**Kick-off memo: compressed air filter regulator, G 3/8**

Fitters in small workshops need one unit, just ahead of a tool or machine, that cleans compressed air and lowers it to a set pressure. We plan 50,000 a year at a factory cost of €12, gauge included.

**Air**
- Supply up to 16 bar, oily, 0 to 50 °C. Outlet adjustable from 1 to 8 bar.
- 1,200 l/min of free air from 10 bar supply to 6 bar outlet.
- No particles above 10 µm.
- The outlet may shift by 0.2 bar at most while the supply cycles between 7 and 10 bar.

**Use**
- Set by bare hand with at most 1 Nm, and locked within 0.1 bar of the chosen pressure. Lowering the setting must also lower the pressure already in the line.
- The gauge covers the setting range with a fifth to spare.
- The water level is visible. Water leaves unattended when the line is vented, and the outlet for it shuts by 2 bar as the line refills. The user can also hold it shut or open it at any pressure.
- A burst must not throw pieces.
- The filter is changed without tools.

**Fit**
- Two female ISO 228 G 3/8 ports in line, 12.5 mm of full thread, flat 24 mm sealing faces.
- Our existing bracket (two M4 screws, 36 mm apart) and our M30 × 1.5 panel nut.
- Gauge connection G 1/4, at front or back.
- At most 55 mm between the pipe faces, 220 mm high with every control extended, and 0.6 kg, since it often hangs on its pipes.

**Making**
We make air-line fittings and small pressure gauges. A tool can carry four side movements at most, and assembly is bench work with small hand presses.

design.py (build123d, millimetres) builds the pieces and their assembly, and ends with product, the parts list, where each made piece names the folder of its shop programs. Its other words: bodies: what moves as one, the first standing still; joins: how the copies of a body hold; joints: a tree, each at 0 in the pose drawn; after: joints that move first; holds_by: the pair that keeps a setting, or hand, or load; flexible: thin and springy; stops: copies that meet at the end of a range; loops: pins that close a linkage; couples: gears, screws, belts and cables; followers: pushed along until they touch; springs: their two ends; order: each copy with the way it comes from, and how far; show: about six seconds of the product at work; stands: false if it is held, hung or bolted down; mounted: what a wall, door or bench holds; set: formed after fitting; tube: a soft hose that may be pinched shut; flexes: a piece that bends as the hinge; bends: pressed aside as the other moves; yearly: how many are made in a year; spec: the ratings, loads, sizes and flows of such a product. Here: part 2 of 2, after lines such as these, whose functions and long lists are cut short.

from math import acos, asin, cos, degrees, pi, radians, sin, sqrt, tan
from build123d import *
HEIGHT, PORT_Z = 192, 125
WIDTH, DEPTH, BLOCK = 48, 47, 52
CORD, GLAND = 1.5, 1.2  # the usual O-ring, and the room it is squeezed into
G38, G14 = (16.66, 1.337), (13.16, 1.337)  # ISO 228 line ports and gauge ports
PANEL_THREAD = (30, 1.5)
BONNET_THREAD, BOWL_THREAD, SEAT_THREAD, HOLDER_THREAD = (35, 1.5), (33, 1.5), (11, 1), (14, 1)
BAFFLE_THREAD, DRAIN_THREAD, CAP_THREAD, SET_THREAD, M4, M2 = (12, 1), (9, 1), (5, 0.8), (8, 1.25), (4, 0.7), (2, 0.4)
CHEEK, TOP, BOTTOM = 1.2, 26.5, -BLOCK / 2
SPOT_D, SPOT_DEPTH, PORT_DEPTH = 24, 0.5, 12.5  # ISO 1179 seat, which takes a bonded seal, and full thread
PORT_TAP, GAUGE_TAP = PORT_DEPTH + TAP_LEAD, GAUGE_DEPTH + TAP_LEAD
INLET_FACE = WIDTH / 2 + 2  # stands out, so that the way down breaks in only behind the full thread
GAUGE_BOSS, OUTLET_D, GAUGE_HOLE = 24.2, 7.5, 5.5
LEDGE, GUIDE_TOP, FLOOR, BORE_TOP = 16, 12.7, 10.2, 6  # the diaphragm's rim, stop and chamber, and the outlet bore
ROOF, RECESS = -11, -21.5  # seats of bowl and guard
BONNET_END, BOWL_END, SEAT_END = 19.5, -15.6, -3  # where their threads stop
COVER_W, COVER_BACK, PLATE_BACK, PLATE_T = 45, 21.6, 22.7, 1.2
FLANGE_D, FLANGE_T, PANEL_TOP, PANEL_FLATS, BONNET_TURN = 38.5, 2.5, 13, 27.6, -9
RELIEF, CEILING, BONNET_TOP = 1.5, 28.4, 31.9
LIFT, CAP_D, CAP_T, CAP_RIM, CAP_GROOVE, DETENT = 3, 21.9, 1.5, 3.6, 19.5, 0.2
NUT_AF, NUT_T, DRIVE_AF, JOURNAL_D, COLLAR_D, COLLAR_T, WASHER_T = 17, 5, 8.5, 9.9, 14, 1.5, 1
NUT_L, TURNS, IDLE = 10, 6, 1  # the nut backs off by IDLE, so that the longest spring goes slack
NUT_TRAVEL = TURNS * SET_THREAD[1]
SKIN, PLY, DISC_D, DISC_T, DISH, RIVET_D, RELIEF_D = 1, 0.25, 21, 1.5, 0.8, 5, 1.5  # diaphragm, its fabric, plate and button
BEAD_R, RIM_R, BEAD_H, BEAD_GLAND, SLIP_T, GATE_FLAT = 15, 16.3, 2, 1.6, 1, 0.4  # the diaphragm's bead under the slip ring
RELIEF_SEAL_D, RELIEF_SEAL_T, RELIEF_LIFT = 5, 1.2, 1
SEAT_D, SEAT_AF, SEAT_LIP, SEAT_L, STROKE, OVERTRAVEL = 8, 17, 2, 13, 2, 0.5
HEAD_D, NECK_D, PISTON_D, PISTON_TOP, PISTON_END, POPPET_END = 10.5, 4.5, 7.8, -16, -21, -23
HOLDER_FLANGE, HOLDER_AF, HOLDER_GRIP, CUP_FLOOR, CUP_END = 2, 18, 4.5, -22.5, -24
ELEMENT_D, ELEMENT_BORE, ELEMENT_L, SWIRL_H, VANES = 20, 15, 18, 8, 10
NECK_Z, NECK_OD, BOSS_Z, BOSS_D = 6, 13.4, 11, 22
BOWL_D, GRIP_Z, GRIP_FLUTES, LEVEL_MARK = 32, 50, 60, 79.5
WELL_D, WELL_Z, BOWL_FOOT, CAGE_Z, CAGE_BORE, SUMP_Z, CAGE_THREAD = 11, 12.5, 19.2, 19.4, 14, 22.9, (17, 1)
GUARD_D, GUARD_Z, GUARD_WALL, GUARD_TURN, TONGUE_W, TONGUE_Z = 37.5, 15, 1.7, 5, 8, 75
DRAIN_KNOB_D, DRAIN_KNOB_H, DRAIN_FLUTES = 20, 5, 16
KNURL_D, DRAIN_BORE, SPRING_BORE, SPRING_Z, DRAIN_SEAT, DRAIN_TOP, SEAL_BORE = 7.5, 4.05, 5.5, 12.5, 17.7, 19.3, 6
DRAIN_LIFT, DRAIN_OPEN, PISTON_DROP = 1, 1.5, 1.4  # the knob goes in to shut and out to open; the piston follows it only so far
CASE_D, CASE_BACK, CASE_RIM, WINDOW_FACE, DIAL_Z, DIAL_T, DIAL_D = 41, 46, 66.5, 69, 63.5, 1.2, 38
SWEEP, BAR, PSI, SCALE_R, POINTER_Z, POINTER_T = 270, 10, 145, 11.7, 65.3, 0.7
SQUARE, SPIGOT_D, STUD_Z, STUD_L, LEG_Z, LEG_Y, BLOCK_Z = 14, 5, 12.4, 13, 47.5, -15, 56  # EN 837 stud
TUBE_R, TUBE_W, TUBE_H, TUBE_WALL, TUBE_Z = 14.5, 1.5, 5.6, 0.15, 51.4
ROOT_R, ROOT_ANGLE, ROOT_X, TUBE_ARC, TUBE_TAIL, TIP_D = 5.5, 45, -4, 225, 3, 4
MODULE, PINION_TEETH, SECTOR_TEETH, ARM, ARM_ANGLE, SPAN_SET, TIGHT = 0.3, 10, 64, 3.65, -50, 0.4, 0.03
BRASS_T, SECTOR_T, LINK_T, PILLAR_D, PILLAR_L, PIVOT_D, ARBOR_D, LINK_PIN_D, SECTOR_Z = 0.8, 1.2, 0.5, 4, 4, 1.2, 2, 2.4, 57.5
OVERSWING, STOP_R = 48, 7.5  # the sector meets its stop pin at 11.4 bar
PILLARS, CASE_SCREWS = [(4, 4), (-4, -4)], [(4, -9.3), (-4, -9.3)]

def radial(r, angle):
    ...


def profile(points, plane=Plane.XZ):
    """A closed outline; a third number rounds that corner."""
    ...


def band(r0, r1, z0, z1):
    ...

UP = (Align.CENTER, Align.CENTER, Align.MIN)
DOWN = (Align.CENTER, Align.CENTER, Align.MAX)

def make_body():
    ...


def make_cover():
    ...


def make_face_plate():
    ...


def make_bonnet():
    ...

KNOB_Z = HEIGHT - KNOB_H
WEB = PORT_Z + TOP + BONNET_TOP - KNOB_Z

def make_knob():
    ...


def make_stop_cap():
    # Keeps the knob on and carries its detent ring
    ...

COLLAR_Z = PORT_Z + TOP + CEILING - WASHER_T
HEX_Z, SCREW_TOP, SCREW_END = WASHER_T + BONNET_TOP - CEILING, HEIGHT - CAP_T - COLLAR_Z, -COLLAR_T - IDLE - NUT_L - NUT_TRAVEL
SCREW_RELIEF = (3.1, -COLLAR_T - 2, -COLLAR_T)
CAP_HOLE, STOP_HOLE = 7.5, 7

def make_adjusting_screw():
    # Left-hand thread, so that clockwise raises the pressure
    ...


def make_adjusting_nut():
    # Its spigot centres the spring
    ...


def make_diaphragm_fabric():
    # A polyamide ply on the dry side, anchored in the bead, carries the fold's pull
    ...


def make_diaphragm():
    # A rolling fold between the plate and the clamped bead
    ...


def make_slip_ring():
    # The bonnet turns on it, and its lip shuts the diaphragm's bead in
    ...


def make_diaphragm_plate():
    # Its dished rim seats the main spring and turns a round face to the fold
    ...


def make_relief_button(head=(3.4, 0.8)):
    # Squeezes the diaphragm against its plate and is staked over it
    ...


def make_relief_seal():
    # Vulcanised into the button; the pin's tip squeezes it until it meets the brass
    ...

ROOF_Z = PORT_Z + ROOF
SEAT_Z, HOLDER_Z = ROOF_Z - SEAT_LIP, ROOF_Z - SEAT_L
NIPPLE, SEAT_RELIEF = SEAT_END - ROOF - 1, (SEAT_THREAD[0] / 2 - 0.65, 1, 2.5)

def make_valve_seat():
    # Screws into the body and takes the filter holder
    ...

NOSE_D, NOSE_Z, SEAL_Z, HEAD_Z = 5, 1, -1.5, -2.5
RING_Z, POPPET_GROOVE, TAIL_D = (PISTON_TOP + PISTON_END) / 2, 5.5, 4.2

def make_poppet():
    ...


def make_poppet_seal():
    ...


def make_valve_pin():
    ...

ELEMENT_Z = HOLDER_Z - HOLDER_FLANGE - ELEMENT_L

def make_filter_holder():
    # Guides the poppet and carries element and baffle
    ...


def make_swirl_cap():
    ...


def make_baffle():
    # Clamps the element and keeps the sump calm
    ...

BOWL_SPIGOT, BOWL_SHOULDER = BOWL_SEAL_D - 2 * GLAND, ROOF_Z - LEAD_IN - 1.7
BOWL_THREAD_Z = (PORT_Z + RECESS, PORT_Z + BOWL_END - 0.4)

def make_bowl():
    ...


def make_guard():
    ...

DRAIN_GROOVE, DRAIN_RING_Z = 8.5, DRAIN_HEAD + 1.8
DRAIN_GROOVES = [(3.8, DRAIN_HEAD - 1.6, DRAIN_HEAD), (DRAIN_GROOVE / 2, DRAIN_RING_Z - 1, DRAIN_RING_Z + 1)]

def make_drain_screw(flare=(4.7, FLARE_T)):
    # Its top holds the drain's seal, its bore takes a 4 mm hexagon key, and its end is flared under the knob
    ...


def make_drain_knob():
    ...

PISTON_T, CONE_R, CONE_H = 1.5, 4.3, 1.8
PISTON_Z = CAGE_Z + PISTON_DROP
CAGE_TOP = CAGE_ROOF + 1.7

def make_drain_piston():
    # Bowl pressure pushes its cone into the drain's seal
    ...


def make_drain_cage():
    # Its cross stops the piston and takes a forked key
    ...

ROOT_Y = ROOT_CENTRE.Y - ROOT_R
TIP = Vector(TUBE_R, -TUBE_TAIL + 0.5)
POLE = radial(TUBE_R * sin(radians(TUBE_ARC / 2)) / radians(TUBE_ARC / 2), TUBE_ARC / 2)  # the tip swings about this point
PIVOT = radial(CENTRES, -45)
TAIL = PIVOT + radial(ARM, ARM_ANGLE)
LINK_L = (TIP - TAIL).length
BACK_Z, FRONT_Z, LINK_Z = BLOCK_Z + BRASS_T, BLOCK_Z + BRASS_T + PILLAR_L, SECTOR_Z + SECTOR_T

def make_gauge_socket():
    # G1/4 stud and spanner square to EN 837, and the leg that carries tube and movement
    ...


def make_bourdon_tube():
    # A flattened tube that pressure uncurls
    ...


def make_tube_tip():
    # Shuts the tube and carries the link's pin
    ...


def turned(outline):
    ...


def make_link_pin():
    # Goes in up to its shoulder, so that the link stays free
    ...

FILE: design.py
def make_link():
    # Joins the tube's tip to the sector's tail
    with BuildPart() as link:
        with BuildSketch():
            SlotCenterToCenter(LINK_L, 4)
            with GridLocations(LINK_L, 0, 2, 1):
                Circle(LINK_PIN_D / 2 + 0.05, mode=Mode.SUBTRACT)
        extrude(amount=LINK_T)
    return link.part


def tooth_gaps(count, angles):
    """Involute gaps at 20 degrees, 0.03 of backlash."""
    pitch = MODULE * count / 2
    base, root, tip = pitch * cos(radians(20)), pitch - 1.25 * MODULE, pitch + 1.5 * MODULE
    roll = lambda r: tan(acos(min(base / r, 1))) - acos(min(base / r, 1))
    half = lambda r: degrees(pi / 2 / count + 0.015 / pitch + roll(r) - roll(pitch))
    with BuildSketch() as gap:
        with BuildLine():
            flanks = [ThreePointArc(*[radial(r, side * half(r)) for r in (root, pitch, tip)]) for side in (1, -1)]
            for end in (0, 1):
                Line(flanks[0] @ end, flanks[1] @ end)
        make_face()
    return [gap.sketch.rotate(Axis.Z, a) for a in angles]


SECTOR_SPAN = (135 - OVERSWING - 11.5, 135 + 9)
STOP_PLACE = PIVOT + radial(STOP_R, SECTOR_SPAN[1] + OVERSWING + degrees(asin(ARBOR_D / 2 / STOP_R)))


def sector_outline():
    rim, (first, last) = MODULE * (SECTOR_TEETH + 2) / 2, SECTOR_SPAN
    with BuildSketch() as sector:
        with BuildLine():
            arc = CenterArc((0, 0), rim, first, last - first)
            Polyline(arc @ 1, (0, 0), arc @ 0)
        make_face()
        SlotCenterPoint(radial((ARM + SPAN_SET) / 2, ARM_ANGLE), radial(ARM + SPAN_SET, ARM_ANGLE), 4.6)
        Circle(ARBOR_D / 2, mode=Mode.SUBTRACT)
        # The link's pin slides along this slot to set the span
        SlotCenterPoint(radial(ARM, ARM_ANGLE), radial(ARM + SPAN_SET, ARM_ANGLE), ARBOR_D + TIGHT + 0.05, mode=Mode.SUBTRACT)
    return sector.sketch


def make_sector():
    # Twelve gaps of a 64-tooth wheel, and its tail
    step = 360 / SECTOR_TEETH
    with BuildPart() as sector:
        extrude(sector_outline(), SECTOR_T)
        for gap in tooth_gaps(SECTOR_TEETH, [135 - k * step for k in range(-1, 11)]):
            extrude(gap, SECTOR_T, dir=(0, 0, 1), mode=Mode.SUBTRACT)
    return sector.part


# The arbors' levels count from the back plate's face
SEAT_LEVEL = SECTOR_Z - BACK_Z
SECTOR_ARBOR = [(PIVOT_D / 2, PILLAR_L + 0.7), (PIVOT_D / 2, PILLAR_L - 0.1), (0.9, PILLAR_L - 0.1), (0.9, SEAT_LEVEL + 1.8), ((ARBOR_D + TIGHT) / 2, SEAT_LEVEL + 1.4),
                ((ARBOR_D + TIGHT) / 2, SEAT_LEVEL), (1.5, SEAT_LEVEL), (1.5, 0), (PIVOT_D / 2, 0), (PIVOT_D / 2, -0.7)]
STOP_PIN = [*SECTOR_ARBOR[:2], (ARBOR_D / 2, PILLAR_L - 0.1), (ARBOR_D / 2, 0), *SECTOR_ARBOR[-2:]]
PINION_R, STAFF_D = MODULE * (PINION_TEETH + 2) / 2, 1.8
PINION = [((PIVOT_D + TIGHT) / 2, POINTER_Z + 1 - BACK_Z), ((PIVOT_D + TIGHT) / 2, PILLAR_L - 0.1), (STAFF_D / 2, PILLAR_L - 0.1), (STAFF_D / 2, 2.2), (PINION_R, 2.2), (PINION_R, 0.3),
          (STAFF_D / 2, 0.3), (STAFF_D / 2, 0), (PIVOT_D / 2, 0), (PIVOT_D / 2, -0.7)]


def make_sector_arbor():
    # A pivot at each end and a collar under the sector
    return turned(SECTOR_ARBOR)


def make_stop_pin():
    # Stands between the plates, and stops the sector in mesh under overpressure
    return turned(STOP_PIN)


def make_pinion():
    # Its staff carries hairspring and pointer
    with BuildPart() as pinion:
        add(turned(PINION))
        for gap in tooth_gaps(PINION_TEETH, [k * 360 / PINION_TEETH for k in range(PINION_TEETH)]):
            extrude(gap, PILLAR_L, dir=(0, 0, 1), mode=Mode.SUBTRACT)
    return pinion.part


def make_movement_plate():
    # Bears both arbors and the stop pin
    with BuildPart() as plate:
        with BuildSketch():
            corners = [Vector(p) + (Vector(p) - PIVOT / 3).normalized() * 5.5 for p in (*PILLARS, STOP_PLACE, PIVOT)]
            add(profile([(p.X, p.Y, 2.4) for p in corners], Plane.XY))
            with Locations(*PILLARS):
                Circle(M2[0] / 2 + 0.1, mode=Mode.SUBTRACT)
            with Locations((0, 0), PIVOT, STOP_PLACE):
                Circle(PIVOT_D / 2 + 0.05, mode=Mode.SUBTRACT)
        extrude(amount=BRASS_T)
    return plate.part


def make_gauge_case():
    r, mouth, bead = CASE_D / 2, DIAL_D / 2 + 0.2, DIAL_Z + DIAL_T + 0.7
    with BuildPart() as case:
        # The window's groove is ramped on both sides, so that it strips off the core
        revolve(profile([(0, CASE_BACK), (r - 0.25, CASE_BACK, 1.5), (r, CASE_RIM), (mouth + 0.1, CASE_RIM), (mouth, bead + 0.7), (mouth + 0.37, bead + 0.15), (mouth + 0.37, bead - 0.3),
                         (mouth, bead - 0.7), (mouth - 0.05, DIAL_Z), (18.5, DIAL_Z), (18.2, LEG_Z, 0.3), (0, LEG_Z)]))
        # Holes for the socket and its screws, and the dial's key
        with BuildSketch(Plane.XY.offset(CASE_BACK)):
            Rectangle(SQUARE + 0.3, SQUARE + 0.3)
            with Locations(*CASE_SCREWS):
                Circle(M2[0] / 2 + 0.1)
        extrude(amount=LEG_Z - CASE_BACK, mode=Mode.SUBTRACT)
        with Locations((0, DIAL_D / 2, DIAL_Z)):
            Box(1.5, 1, DIAL_T - 0.1, align=UP)
    return case.part


def make_dial():
    bar = [(SWEEP * k / 2 / BAR, 1.2 if k % 2 else 2.6) for k in range(2 * BAR + 1)]
    psi = [(SWEEP * k / PSI, -1 if k % 10 else -2.1) for k in range(5, PSI + 1, 5)]
    with BuildPart() as dial:
        Cylinder(DIAL_D / 2, DIAL_T, align=UP)
        Hole(PIVOT_D)
        with Locations((0, DIAL_D / 2)):
            Box(1.7, 1.2, DIAL_T, align=UP, mode=Mode.SUBTRACT)
        with BuildSketch(Plane.XY.offset(DIAL_T)):
            SlotArc(CenterArc((0, 0), SCALE_R, 90 - SWEEP / 2, SWEEP, mode=Mode.PRIVATE), 0.3)
            for angle, length in bar + psi:
                with PolarLocations(SCALE_R + length / 2, 1, 90 + SWEEP / 2 - angle):
                    Rectangle(abs(length), 0.65 if abs(length) > 2 else 0.3)
        extrude(amount=-0.3, mode=Mode.SUBTRACT)
    return dial.part


def pointer_outline():
    with BuildSketch() as outline:
        add(profile([(14.6, -0.25), (14.6, 0.25), (0, 1.1), (-8.5, 1.5), (-8.5, -1.5), (0, -1.1)], Plane.XY))
        Circle(2.7)
        Circle(PIVOT_D / 2, mode=Mode.SUBTRACT)
    return outline.sketch


def make_pointer():
    with BuildPart() as pointer:
        extrude(pointer_outline(), POINTER_T)
    return pointer.part


def make_window():
    # Its skirt holds the dial down and snaps into the case
    skirt, foot = DIAL_D / 2 + 0.15, DIAL_Z + DIAL_T
    with BuildPart() as window:
        revolve(profile([(0, WINDOW_FACE), (CASE_D / 2 + 0.2, WINDOW_FACE, 0.8), (CASE_D / 2 + 0.2, CASE_RIM), (skirt, CASE_RIM), (skirt, foot + 1.45), (skirt + 0.39, foot + 0.85),
                         (skirt + 0.39, foot + 0.7), (skirt - 0.1, foot), (18, foot), (17.9, WINDOW_FACE - 1.5, 0.5), (0, WINDOW_FACE - 1.5)]))
    return window.part


# ---------------------------------------------------------------- springs and bought parts

MAIN_SPRING_Z = PORT_Z + LEDGE + SKIN + DISC_T
NUT_Z = COLLAR_Z - COLLAR_T - IDLE - NUT_T
SPRINGS = {  # wire, outside, active coils, fitted length, preload
    "Main spring": (2.9, 16.6, 4, NUT_Z - MAIN_SPRING_Z, 0.1),
    "Return spring": (0.9, 6.3, 7, SEAT_Z + PISTON_END - HOLDER_Z - CUP_FLOOR, 3.7),
    "Drain spring": (0.4, 5, 5, PISTON_Z - CONE_H - SPRING_Z, 2),
}


def sleeve(bore, outside, length):
    with BuildPart() as piece:
        revolve(band(bore / 2, outside / 2, 0, length))
    return piece.part


def make_spring(name):
    wire, outside, _, fitted, _ = SPRINGS[name]
    return sleeve(outside - 2 * wire, outside, fitted)


def make_o_ring(bore):
    return Torus((bore + CORD) / 2, CORD / 2)


def make_stop_screw():
    """ISO 4762 M4 x 6; the nut's drag on its washer tightens it."""
    with BuildPart() as screw:
        revolve(profile([(0, -6), (2, -6), (2, 0), (3.5, 0), (3.5, 4, 0.4), (0, 4)]))
        with BuildSketch(Plane.XY.offset(4)):
            RegularPolygon(1.5, 6, major_radius=False)
        extrude(amount=-2.2, mode=Mode.SUBTRACT)
    return screw.part


def make_screw(length):
    with BuildPart() as screw:
        revolve(profile([(0, -length), (1, -length), (1, 0), (2, 0), (2, 1.6, 0.9), (0, 1.6)]))
    return screw.part


PLUG_L = 10


def make_plug():
    with BuildPart() as plug:
        Cylinder(G14[0] / 2, PLUG_L, align=DOWN)
        with BuildSketch():
            RegularPolygon(3.5, 6, major_radius=False)
        extrude(amount=-5, mode=Mode.SUBTRACT)
    return plug.part


def make_hairspring():
    eye = Vector(PILLARS[0]).length
    coil = lambda out: [radial(1.2 + out + 0.024 * k, 15 * k) for k in range(73)]
    with BuildPart() as spring:
        with BuildSketch():
            with BuildLine():
                flanks = [Spline(*coil(out)) for out in (0, 0.1)]
                for end in (0, 1):
                    Line(flanks[0] @ end, flanks[1] @ end)
            make_face()
            Circle(1.35)
            with Locations((2.85, 0)):
                Rectangle(0.65, 0.4, align=(Align.MIN, Align.CENTER))
            Circle(STAFF_D / 2 - 0.01, mode=Mode.SUBTRACT)
            with Locations((eye, 0)):
                Circle(PILLAR_D / 2 + 0.35)
                Circle(PILLAR_D / 2 - 0.01, mode=Mode.SUBTRACT)
        extrude(amount=0.6)
    return spring.part


def level(z, turn=0):
    return Location((0, 0, z), (0, 0, turn))


def gauge(place, z, turn=0):
    x, y = tuple(place)[:2]
    return Location((0, 0, PORT_Z), (90, 0, 0)) * Location((x, y, z), (0, 0, turn))


CENTRE, DIAPHRAGM_Z = (0, 0), PORT_Z + LEDGE
BOWL_RING, STOP_WASHER_T, PLUG_SUNK = 28, 0.8, 0.7
REAR, STOP = Location((0, GAUGE_BOSS, PORT_Z), (-90, 0, 0)), Location((0, 0, COLLAR_Z + SCREW_END), (180, 0, 0))

if __name__ == "__main__":
    cover, face_plate, movement_plate, link_pin = make_cover(), make_face_plate(), make_movement_plate(), make_link_pin()
    pillar, long_screw, short_screw = sleeve(2.2, PILLAR_D, PILLAR_L), make_screw(8), make_screw(5)
    link_angle = Vector(1, 0).get_signed_angle(TIP - TAIL, Vector(0, 0, 1))
    assembly = Compound(children=[
        level(PORT_Z) * make_body(),  # Body-1
        *[level(PORT_Z, turn) * cover for turn in (0, 180)],  # Cover
        *[Rot(0, 0, turn) * gauge(CENTRE, PLATE_BACK) * face_plate for turn in (0, 180)],  # Face plate
        REAR * level(-PLUG_SUNK) * make_plug(),  # Plug-1
        level(PORT_Z + TOP, BONNET_TURN) * make_bonnet(),  # Bonnet-1
        level(KNOB_Z, BONNET_TURN) * make_knob(),  # Knob-1
        level(HEIGHT) * make_stop_cap(),  # Stop cap-1
        level(HEIGHT - CAP_RIM / 2) * make_o_ring(CAP_GROOVE),  # Detent ring-1
        level(COLLAR_Z, BONNET_TURN) * make_adjusting_screw(),  # Adjusting screw-1
        level(COLLAR_Z) * sleeve(10, 16, WASHER_T),  # Thrust washer-1
        level(NUT_Z, BONNET_TURN) * make_adjusting_nut(),  # Adjusting nut-1
        STOP * sleeve(4.3, 9, STOP_WASHER_T),  # Stop washer-1
        STOP * level(STOP_WASHER_T) * make_stop_screw(),  # Stop screw-1
        level(MAIN_SPRING_Z) * make_spring("Main spring"),  # Main spring-1
        level(DIAPHRAGM_Z) * make_diaphragm(),  # Diaphragm-1
        level(DIAPHRAGM_Z) * make_diaphragm_fabric(),  # Diaphragm fabric-1
        level(DIAPHRAGM_Z + BEAD_GLAND) * make_slip_ring(),  # Slip ring-1
        level(DIAPHRAGM_Z + SKIN) * make_diaphragm_plate(),  # Diaphragm plate-1
        level(DIAPHRAGM_Z) * make_relief_button(),  # Relief button-1
        level(DIAPHRAGM_Z) * make_relief_seal(),  # Relief seal-1
        level(ROOF_Z, 30) * make_valve_seat(),  # Valve seat-1
        level(ROOF_Z + GLAND / 2) * make_o_ring(SEAT_THREAD[0]),  # Seat O-ring-1
        level(SEAT_Z) * make_poppet(),  # Poppet-1
        level(SEAT_Z) * make_poppet_seal(),  # Poppet seal-1
        level(SEAT_Z + RING_Z) * make_o_ring(POPPET_GROOVE),  # Poppet O-ring-1
        level(SEAT_Z + NOSE_Z) * make_valve_pin(),  # Valve pin-1
        level(HOLDER_Z + CUP_FLOOR) * make_spring("Return spring"),  # Return spring-1
        level(HOLDER_Z) * make_filter_holder(),  # Filter holder-1
        level(HOLDER_Z) * make_swirl_cap(),  # Swirl cap-1
        level(ELEMENT_Z) * sleeve(ELEMENT_BORE, ELEMENT_D, ELEMENT_L),  # Filter element-1
        level(ELEMENT_Z) * make_baffle(),  # Baffle-1
        level(0) * make_bowl(),  # Bowl-1
        level(BOWL_SHOULDER + 0.9) * make_o_ring(BOWL_RING),  # Bowl O-ring-1
        level(0, GUARD_TURN) * make_guard(),  # Guard-1
        level(0) * make_drain_screw(),  # Drain screw-1
        level(DRAIN_RING_Z) * make_o_ring(DRAIN_GROOVE),  # Drain O-ring-1
        level(0) * make_drain_knob(),  # Drain knob-1
        level(SPRING_Z) * make_spring("Drain spring"),  # Drain spring-1
        level(PISTON_Z) * make_drain_piston(),  # Drain piston-1
        level(DRAIN_SEAT + CORD / 2) * make_o_ring(SEAL_BORE),  # Drain seal-1
        level(0) * make_drain_cage(),  # Drain cage-1
        gauge(CENTRE, 0) * make_gauge_socket(),  # Gauge socket-1
        gauge((0, LEG_Y + 1), TUBE_Z) * Sphere(1),  # Plug ball-1
        gauge(CENTRE, TUBE_Z) * make_bourdon_tube(),  # Bourdon tube-1
        gauge(TIP, TUBE_Z) * make_tube_tip(),  # Tube tip-1
        *[gauge(place, LINK_Z) * link_pin for place in (TIP, TAIL)],  # Link pin
        gauge((TIP + TAIL) / 2, LINK_Z + 0.1, link_angle) * make_link(),  # Link-1
        gauge(PIVOT, SECTOR_Z) * make_sector(),  # Sector-1
        gauge(PIVOT, BACK_Z) * make_sector_arbor(),  # Sector arbor-1
        gauge(STOP_PLACE, BACK_Z) * make_stop_pin(),  # Stop pin-1
        gauge(CENTRE, BACK_Z, 180 / PINION_TEETH - 45) * make_pinion(),  # Pinion-1
        gauge(CENTRE, FRONT_Z - 1.3, 45) * make_hairspring(),  # Hairspring-1
        *[gauge(CENTRE, z) * movement_plate for z in (BLOCK_Z, FRONT_Z)],  # Movement plate
        *[gauge(place, BACK_Z) * pillar for place in PILLARS],  # Pillar
        *[gauge(place, FRONT_Z + BRASS_T) * long_screw for place in PILLARS],  # Movement screw
        gauge(CENTRE, 0) * make_gauge_case(),  # Gauge case-1
        *[gauge(place, CASE_BACK) * Rot(180, 0, 0) * short_screw for place in CASE_SCREWS],  # Case screw
        gauge(CENTRE, DIAL_Z) * make_dial(),  # Dial-1
        gauge(CENTRE, POINTER_Z, 90 + SWEEP / 2) * make_pointer(),  # Pointer-1
        gauge(CENTRE, 0) * make_window(),  # Window-1
    ])


def made(folder, material, finish, **more):
    return {"folder": folder, "material": material, "finish": finish, **more}


def o_ring(bore):
    return {"bought": f"ORING {bore:g}x{CORD}", "material": "rubber NBR"}


def thread(size, male, start, end):
    ends = [[0, 0, z] if isinstance(z, (int, float)) else list(z) for z in (start, end)]
    return {"male": male, "d": size[0], "pitch": size[1], "from": ends[0], "to": ends[1]}


def in_gauge(place, z):
    return list(gauge(place, z).position)


def step(copies, way=None, travel=0, **more):
    return {"put": copies.split(", "), **({"from": way, "travel": travel} if way else {}), **more}


ABOVE, BELOW, FRONT, BEHIND = [0, 0, 1], [0, 0, -1], [0, -1, 0], [0, 1, 0]
POM, BRASS, BLACK = "acetal (POM)", "brass C360", "black plastic"
PORT_SEAT, INLET_SEAT = WIDTH / 2 - SPOT_DEPTH, INLET_FACE - SPOT_DEPTH
TUBE_SWING, TUBE_STOP = 7.8, 8.9  # at 10 bar, and with the sector on its stop
DRAIN_OUT, DRAIN_IN = (360 * travel / DRAIN_THREAD[1] for travel in (-DRAIN_OPEN, DRAIN_LIFT))

product = {
    "name": "Compressed air filter regulator G3/8",
    "yearly": 50000,
    "pieces": {
        "Body": made("body", "zinc", "black paint", threads=[
            thread(BONNET_THREAD, False, TOP, BONNET_END), thread(BOWL_THREAD, False, RECESS, BOWL_END), thread(SEAT_THREAD, False, ROOF + GLAND, SEAT_END),
            *[thread(G38, False, (s * seat, 0, 0), (s * (seat - PORT_TAP), 0, 0)) for s, seat in ((1, PORT_SEAT), (-1, INLET_SEAT))],
            *[thread(G14, False, (0, s * GAUGE_BOSS, 0), (0, s * (GAUGE_BOSS - GAUGE_TAP), 0)) for s in (1, -1)]]),
        "Cover": made("cover", "ABS", BLACK),
        "Face plate": made("face_plate", "ABS", "#d4d7d9 paint"),
        "Bonnet": made("bonnet", POM, BLACK, threads=[thread(BONNET_THREAD, True, BONNET_END - TOP + 0.5, -RELIEF), thread(PANEL_THREAD, True, PANEL_TOP, FLANGE_T)]),
        "Knob": made("knob", POM, BLACK),
        "Stop cap": made("stop_cap", POM, BLACK, threads=[thread(CAP_THREAD, True, -CAP_T - 6, -CAP_T)]),
        "Adjusting screw": made("adjusting_screw", BRASS, "brass", threads=[
            thread(SET_THREAD, True, SCREW_END, SCREW_RELIEF[1]), thread(CAP_THREAD, False, SCREW_TOP, SCREW_TOP - CAP_HOLE),
            thread(M4, False, SCREW_END, SCREW_END + STOP_HOLE)]),
        "Adjusting nut": made("adjusting_nut", "free-cutting steel 11SMnPb30", "zinc steel", threads=[thread(SET_THREAD, False, NUT_T, NUT_T - NUT_L)]),
        "Main spring": made("main_spring", "spring steel", "zinc steel"),
        "Diaphragm": made("diaphragm", "rubber NBR", "black rubber"),
        "Diaphragm fabric": made("diaphragm_fabric", "fabric", "black fabric"),
        "Slip ring": made("slip_ring", "PA6", "white plastic"),
        "Diaphragm plate": made("diaphragm_plate", "steel DC01", "zinc steel"),
        "Relief button": made("relief_button", "brass C260", "brass", set=True),
        "Relief seal": made("relief_seal", "rubber NBR", "black rubber"),
        "Valve seat": made("valve_seat", BRASS, "brass", threads=[thread(SEAT_THREAD, True, NIPPLE, SEAT_RELIEF[2]), thread(HOLDER_THREAD, False, -SEAT_L, HOLDER_GRIP + 0.5 - SEAT_L)]),
        "Poppet": made("poppet", BRASS, "brass"),
        "Poppet seal": made("poppet_seal", "rubber NBR", "black rubber"),
        "Valve pin": made("valve_pin", BRASS, "brass"),
        "Return spring": made("return_spring", "stainless steel 304", "stainless steel"),
        "Filter holder": made("filter_holder", POM, "white plastic", threads=[thread(HOLDER_THREAD, True, HOLDER_GRIP, 0), thread(BAFFLE_THREAD, True, CUP_END, CUP_END + 7)]),
        "Swirl cap": made("swirl_cap", POM, BLACK),
        "Baffle": made("baffle", "PA6", BLACK, threads=[thread(BAFFLE_THREAD, False, 2, HOLDER_Z + CUP_END - ELEMENT_Z - 1)]),
        "Bowl": made("bowl", "PA12", "clear", threads=[thread(BOWL_THREAD, True, *BOWL_THREAD_Z[::-1]), thread(DRAIN_THREAD, False, NECK_Z, WELL_Z),
                                                      thread(CAGE_THREAD, False, SUMP_Z, CAGE_Z)]),
        "Guard": made("guard", "PA6-GF30", "#2b2826 plastic"),
        "Drain screw": made("drain_screw", "brass C260", "nickel", set=True, threads=[thread(DRAIN_THREAD, True, DRAIN_KNOB_H, DRAIN_GROOVES[0][1])]),
        "Drain knob": made("drain_knob", POM, BLACK),
        "Drain spring": made("drain_spring", "stainless steel 304", "stainless steel"),
        "Drain piston": made("drain_piston", POM, "white plastic"),
        "Drain cage": made("drain_cage", POM, "white plastic", threads=[thread(CAGE_THREAD, True, CAGE_Z, CAGE_TOP)]),
        "Gauge socket": made("gauge_socket", BRASS, "brass", threads=[thread(G14, True, STUD_Z + 1, STUD_Z + STUD_L)]),
        "Bourdon tube": made("bourdon_tube", "phosphor bronze", "bronze", flexible=True),
        "Tube tip": made("tube_tip", BRASS, "brass"),
        "Link pin": made("link_pin", BRASS, "brass"),
        "Link": made("link", "brass C260", "brass"),
        "Sector": made("sector", "brass C260", "brass"),
        "Sector arbor": made("sector_arbor", "stainless steel 303", "stainless steel"),
        "Stop pin": made("stop_pin", BRASS, "brass"),
        "Pinion": made("pinion", "nickel silver", "nickel"),
        "Movement plate": made("movement_plate", "brass C260", "brass"),
        "Gauge case": made("gauge_case", "ABS", BLACK),
        "Dial": made("dial", "ABS", "white plastic"),
        "Pointer": made("pointer", "aluminium 5052-H32", "black paint"),
        "Window": made("window", "acrylic", "clear"),
        "Filter element": {"bought": "filter element 20 x 15 x 18, porous sintered polyethylene, 5 micron", "material": "HDPE", "finish": "white plastic", "grams": 1.5},
        "Plug": {"bought": "socket pipe plug DIN 906 R1/4", "material": "brass", "finish": "nickel", "threads": [thread(G14, True, -PLUG_L, 0)]},
        "Hairspring": {"bought": "hairspring with collet and eye", "material": "phosphor bronze", "finish": "bronze", "flexible": True},
        "Pillar": {"bought": "spacer 2.2 x 4 x 4", "material": "brass", "finish": "brass"},
        "Thrust washer": {"bought": "thrust washer 10 x 16 x 1, acetal", "material": POM, "finish": "white plastic"},
        "Stop washer": {"bought": "ISO7089 M4"},
        "Stop screw": {"bought": "ISO4762 M4x6"},
        "Plug ball": {"bought": "BALL 2", "material": "stainless steel 304", "finish": "stainless steel"},
        "Movement screw": {"bought": "ISO7045 M2x8"},
        "Case screw": {"bought": "ISO7045 M2x5"},
        "Detent ring": o_ring(CAP_GROOVE),
        "Seat O-ring": o_ring(SEAT_THREAD[0]),
        "Poppet O-ring": o_ring(POPPET_GROOVE),
        "Bowl O-ring": o_ring(BOWL_RING),
        "Drain O-ring": o_ring(DRAIN_GROOVE),
        "Drain seal": o_ring(SEAL_BORE),
    },
    "bodies": {
        "frame": ["Body-1"],
        "screw": ["Adjusting screw-1", "Stop cap-1", "Detent ring-1", "Stop washer-1", "Stop screw-1"],
        "knob": ["Knob-1"],
        "nut": ["Adjusting nut-1"],
        "diaphragm": ["Diaphragm plate-1", "Relief button-1", "Relief seal-1"],
        "valve": ["Poppet-1", "Poppet seal-1", "Poppet O-ring-1", "Valve pin-1"],
        "drain screw": ["Drain screw-1", "Drain O-ring-1", "Drain seal-1", "Drain knob-1"],
        "drain piston": ["Drain piston-1"],
        "tip": ["Tube tip-1", "Link pin-1"],
        "link": ["Link-1"],
        "sector": ["Sector-1", "Sector arbor-1", "Link pin-2"],
        "pointer": ["Pinion-1", "Pointer-1"],
    },
    "joins": [
        *[[f"Cover-{k}", "Body-1", "snap"] for k in (1, 2)],
        *[[f"Face plate-{k}", f"Cover-{k}", "glue"] for k in (1, 2)],
        ["Relief button-1", "Diaphragm plate-1", "stake"],
        ["Diaphragm-1", "Diaphragm fabric-1", "overmould"],
        ["Relief seal-1", "Relief button-1", "overmould"],
        ["Poppet seal-1", "Poppet-1", "overmould"],
        ["Valve pin-1", "Poppet-1", "press"],
        ["Guard-1", "Body-1", "snap"],  # four bayonet lugs carry it, and only its tongue snaps
        ["Drain screw-1", "Drain knob-1", "stake"],  # a knurl carries the torque, and the flare keeps the knob on
        ["Gauge socket-1", "Body-1", "glue"],  # anaerobic thread sealant, which seals and locks it with the dial upright
        ["Plug-1", "Body-1", "glue"],  # the same sealant
        ["Plug ball-1", "Gauge socket-1", "press"],
        ["Bourdon tube-1", "Gauge socket-1", "solder"],  # soft solder
        ["Bourdon tube-1", "Tube tip-1", "solder"],
        ["Link pin-1", "Tube tip-1", "press"],
        ["Link pin-2", "Sector-1", "solder"],  # from behind, once the span is set
        ["Sector arbor-1", "Sector-1", "press"],
        ["Hairspring-1", "Pillar-1", "press"],  # its collet grips the staff too, wound a quarter turn
        ["Pointer-1", "Pinion-1", "press"],
        ["Window-1", "Gauge case-1", "snap"],
    ],
    "joints": [
        {"name": "set", "type": "hinge", "on": "frame", "moves": "screw", "at": [0, 0, COLLAR_Z], "axis": BELOW, "range": [-360 * IDLE / SET_THREAD[1], 360 * TURNS], "after": {"unlock": LIFT}},
        {"name": "unlock", "type": "slide", "on": "screw", "moves": "knob", "at": [0, 0, KNOB_Z + WEB], "axis": ABOVE, "range": [0, LIFT], "holds_by": ["Detent ring-1", "Knob-1"]},
        {"name": "nut", "type": "slide", "on": "frame", "moves": "nut", "at": [0, 0, NUT_Z], "axis": BELOW, "range": [-IDLE, NUT_TRAVEL]},
        {"name": "diaphragm", "type": "slide", "on": "frame", "moves": "diaphragm", "at": [0, 0, DIAPHRAGM_Z], "axis": BELOW, "range": [-RELIEF_LIFT, STROKE], "holds_by": "load"},
        {"name": "valve", "type": "slide", "on": "frame", "moves": "valve", "at": [0, 0, SEAT_Z], "axis": BELOW, "range": [0, STROKE + OVERTRAVEL]},
        {"name": "drain knob", "type": "screw", "on": "frame", "moves": "drain screw", "at": [0, 0, NECK_Z], "axis": ABOVE, "pitch": DRAIN_THREAD[1], "range": [DRAIN_OUT, DRAIN_IN]},
        {"name": "drain", "type": "slide", "on": "frame", "moves": "drain piston", "at": [0, 0, PISTON_Z], "axis": BELOW, "range": [0, PISTON_DROP], "after": {"drain knob": DRAIN_OUT}, "holds_by": "load"},
        {"name": "tube", "type": "hinge", "on": "frame", "moves": "tip", "at": in_gauge(POLE, TUBE_Z), "axis": FRONT, "range": [0, TUBE_STOP], "flexes": "Bourdon tube-1", "holds_by": "load"},
        {"name": "link", "type": "hinge", "on": "tip", "moves": "link", "at": in_gauge(TIP, LINK_Z), "axis": FRONT},
        {"name": "sector", "type": "hinge", "on": "frame", "moves": "sector", "at": in_gauge(PIVOT, SECTOR_Z), "axis": FRONT},
        {"name": "pointer", "type": "hinge", "on": "frame", "moves": "pointer", "at": in_gauge(CENTRE, SECTOR_Z), "axis": BEHIND},
    ],
    "stops": [
        {"joint": "unlock", "at": 0, "between": ["Knob-1", "Bonnet-1"]},
        {"joint": "unlock", "at": LIFT, "between": ["Knob-1", "Stop cap-1"]},
        {"joint": "nut", "at": -IDLE, "between": ["Adjusting nut-1", "Adjusting screw-1"]},
        {"joint": "nut", "at": NUT_TRAVEL, "between": ["Adjusting nut-1", "Stop washer-1"]},
        {"joint": "diaphragm", "at": -RELIEF_LIFT, "between": ["Diaphragm plate-1", "Bonnet-1"]},
        {"joint": "diaphragm", "at": STROKE, "between": ["Relief button-1", "Body-1"]},
        {"joint": "drain knob", "at": DRAIN_OUT, "between": ["Drain screw-1", "Bowl-1"]},
        {"joint": "drain knob", "at": DRAIN_IN, "between": ["Drain knob-1", "Bowl-1"]},
        {"joint": "drain", "at": 0, "between": ["Drain piston-1", "Drain cage-1"]},
        {"joint": "drain", "at": PISTON_DROP, "between": ["Drain piston-1", "Bowl-1"]},
        {"joint": "tube", "at": TUBE_STOP, "between": ["Sector-1", "Stop pin-1"]},
    ],
    "loops": [{"between": ["link", "sector"], "at": in_gauge(TAIL, LINK_Z), "axis": FRONT}],
    "couples": [
        {"follows": "nut", "drive": "set", "ratio": SET_THREAD[1] / 360, "between": ["Adjusting nut-1", "Adjusting screw-1"], "left": True},
        {"follows": "pointer", "drive": "sector", "ratio": SECTOR_TEETH / PINION_TEETH, "between": ["Pinion-1", "Sector-1"]},
    ],
    "bends": [[skin, hub] for skin in ("Diaphragm-1", "Diaphragm fabric-1") for hub in ("Diaphragm plate-1", "Relief button-1")],
    "followers": [{"joint": "valve", "between": ["Valve pin-1", "Relief button-1"], "toward": -1}],
    "springs": [
        {"copy": "Main spring-1", "from": ["diaphragm", [0, 0, MAIN_SPRING_Z]], "to": ["nut", [0, 0, NUT_Z]]},
        {"copy": "Return spring-1", "from": ["frame", [0, 0, HOLDER_Z + CUP_FLOOR]], "to": ["valve", [0, 0, SEAT_Z + PISTON_END]]},
        {"copy": "Drain spring-1", "from": ["drain screw", [0, 0, SPRING_Z]], "to": ["drain piston", [0, 0, SPRING_Z + SPRINGS["Drain spring"][3]]]},
        # The tube has no preload: at 0 bar it rests in its own shape
        {"copy": "Bourdon tube-1", "from": ["frame", in_gauge((ROOT_X, ROOT_Y), TUBE_Z)], "to": ["tip", in_gauge((TUBE_R, -TUBE_TAIL), TUBE_Z)]},
        {"copy": "Hairspring-1", "from": ["frame", in_gauge(PILLARS[0], FRONT_Z - 1)], "to": ["pointer", in_gauge(radial(1.2, 45), FRONT_Z - 1)]},
    ],
    # O-rings, slip ring, thrust washer and adjusting thread go in with mineral grease
    "order": [
        step("Body-1"),
        {"group": "seat", "steps": [step("Valve seat-1"), step("Seat O-ring-1", ABOVE, 10)]},
        step("@seat", BELOW, 30),
        {"group": "valve", "steps": [step("Poppet-1"), step("Poppet seal-1", ABOVE, 5), step("Valve pin-1", ABOVE, 8), step("Poppet O-ring-1", BELOW, 8)]},
        {"group": "holder", "steps": [step("Filter holder-1"), step("Return spring-1", ABOVE, 30), step("@valve", ABOVE, 20)]},
        step("Swirl cap-1", BELOW, 20),
        step("@holder", BELOW, 50),
        step("Filter element-1", BELOW, 25),
        step("Baffle-1", BELOW, 10),
        {"group": "skin", "steps": [step("Diaphragm fabric-1"), step("Diaphragm-1", BELOW, 5)]},
        {"group": "diaphragm", "steps": [step("Relief button-1"), step("Relief seal-1", BELOW, 3), step("@skin", ABOVE, 6), step("Diaphragm plate-1", ABOVE, 5)]},
        step("@diaphragm", ABOVE, 15),
        step("Slip ring-1", ABOVE, 12),
        {"group": "screw", "steps": [step("Adjusting screw-1"), step("Adjusting nut-1", BELOW, 23), step("Stop washer-1", BELOW, 5), step("Stop screw-1", BELOW, 8),
                                     step("Thrust washer-1", ABOVE, 14)]},
        {"group": "bonnet", "steps": [step("Bonnet-1"), step("@screw", BELOW, 54), step("Main spring-1", BELOW, 35)]},
        step("@bonnet", ABOVE, 12),
        step("Knob-1", ABOVE, 28),
        {"group": "cap", "steps": [step("Stop cap-1"), step("Detent ring-1", ABOVE, 5)]},
        step("@cap", ABOVE, 10),
        {"group": "drain screw", "steps": [step("Drain screw-1"), step("Drain O-ring-1", ABOVE, 6), step("Drain seal-1", ABOVE, 4)]},
        {"group": "bowl", "steps": [step("Bowl-1"), step("@drain screw", ABOVE, 120), step("Drain knob-1", BELOW, 7), step("Drain spring-1", ABOVE, 110),
                                    step("Drain piston-1", ABOVE, 105), step("Drain cage-1", ABOVE, 100), step("Bowl O-ring-1", ABOVE, 5)]},
        step("@bowl", BELOW, 45),
        step("Guard-1", BELOW, 110, turn={"at": [0, 0, 0], "axis": ABOVE, "angle": 45}),
        *[{"group": f"cover {k}", "steps": [step(f"Cover-{k}"), step(f"Face plate-{k}", way, 5)]} for k, way in ((1, FRONT), (2, BEHIND))],
        step("@cover 1", FRONT, 30),
        step("@cover 2", BEHIND, 30),
        step("Plug-1", BEHIND, 15),
        {"group": "sector", "steps": [step("Sector arbor-1"), step("Sector-1", FRONT, 6)]},
        {"group": "gauge", "steps": [
            step("Gauge socket-1"), step("Plug ball-1", BELOW, 4), step("Bourdon tube-1", path=[[-4, 0, 0], [0, -12, 0]]), step("Tube tip-1", BELOW, 5),
            step("Movement plate-1", FRONT, 5), step("@sector", FRONT, 6), step("Pinion-1, Stop pin-1", FRONT, 8), step("Link-1", FRONT, 10), step("Link pin-1, Link pin-2", FRONT, 10),
            step("Pillar-1, Pillar-2", FRONT, 11), step("Hairspring-1", FRONT, 8), step("Movement plate-2", FRONT, 7), step("Movement screw-1, Movement screw-2", FRONT, 15),
            step("Gauge case-1", BEHIND, 60), step("Case screw-1, Case screw-2", BEHIND, 42), step("Dial-1", FRONT, 5), step("Pointer-1", FRONT, 4), step("Window-1", FRONT, 5)]},
        step("@gauge", FRONT, 18),
    ],
    "show": [
        {"move": {"unlock": LIFT}, "seconds": 0.6},
        {"move": {"set": 540, "diaphragm": 1.5, "drain": DRAIN_LIFT}, "seconds": 1.4},
        {"move": {"set": 1260, "tube": 0.63 * TUBE_SWING}, "seconds": 2.4},
        {"move": {"diaphragm": 0}, "seconds": 0.6},
        {"move": {"unlock": 0}, "seconds": 0.6},
    ],
    "stands": False,
    "mounted": ["Body-1"],
    "spec": {
        "size": [WIDTH / 2 + INLET_FACE, None, HEIGHT],
        "grams": 530,
        "mates": [["Body-1", "G3/8 port", [PORT_SEAT, 0, PORT_Z], [1, 0, 0]], ["Body-1", "G3/8 port", [-INLET_SEAT, 0, PORT_Z], [-1, 0, 0]],
                  ["Body-1", "G1/4 port", [0, GAUGE_BOSS, PORT_Z], BEHIND], ["Bonnet-1", "M30x1.5"]],
        "loads": [{"in": "Bowl-1", "bar": 16}, {"in": "Body-1", "bar": 16}, {"in": "Bourdon tube-1", "bar": 10}],
        "work": [{"drive": "set", "by": "hand", "out": "nut", "travel": IDLE + NUT_TRAVEL, "newtons": 530}],
        "flows": [{"of": "air", "bar": 16, "in": [-20, 0, PORT_Z], "out": [20, 0, PORT_Z], "bore": 5,
                   "open": {"diaphragm": STROKE, "drain knob": 0, "drain": DRAIN_LIFT}, "shut": {"diaphragm": 0, "drain knob": 0, "drain": DRAIN_LIFT}},
                  {"of": "air", "bar": 16, "in": [0, 0, GRIP_Z], "out": [0, 0, DRAIN_KNOB_H / 2], "bore": 1,
                   "open": {"drain knob": DRAIN_OUT, "drain": PISTON_DROP}, "shut": {"drain knob": 0, "drain": DRAIN_LIFT}}],
    },
}
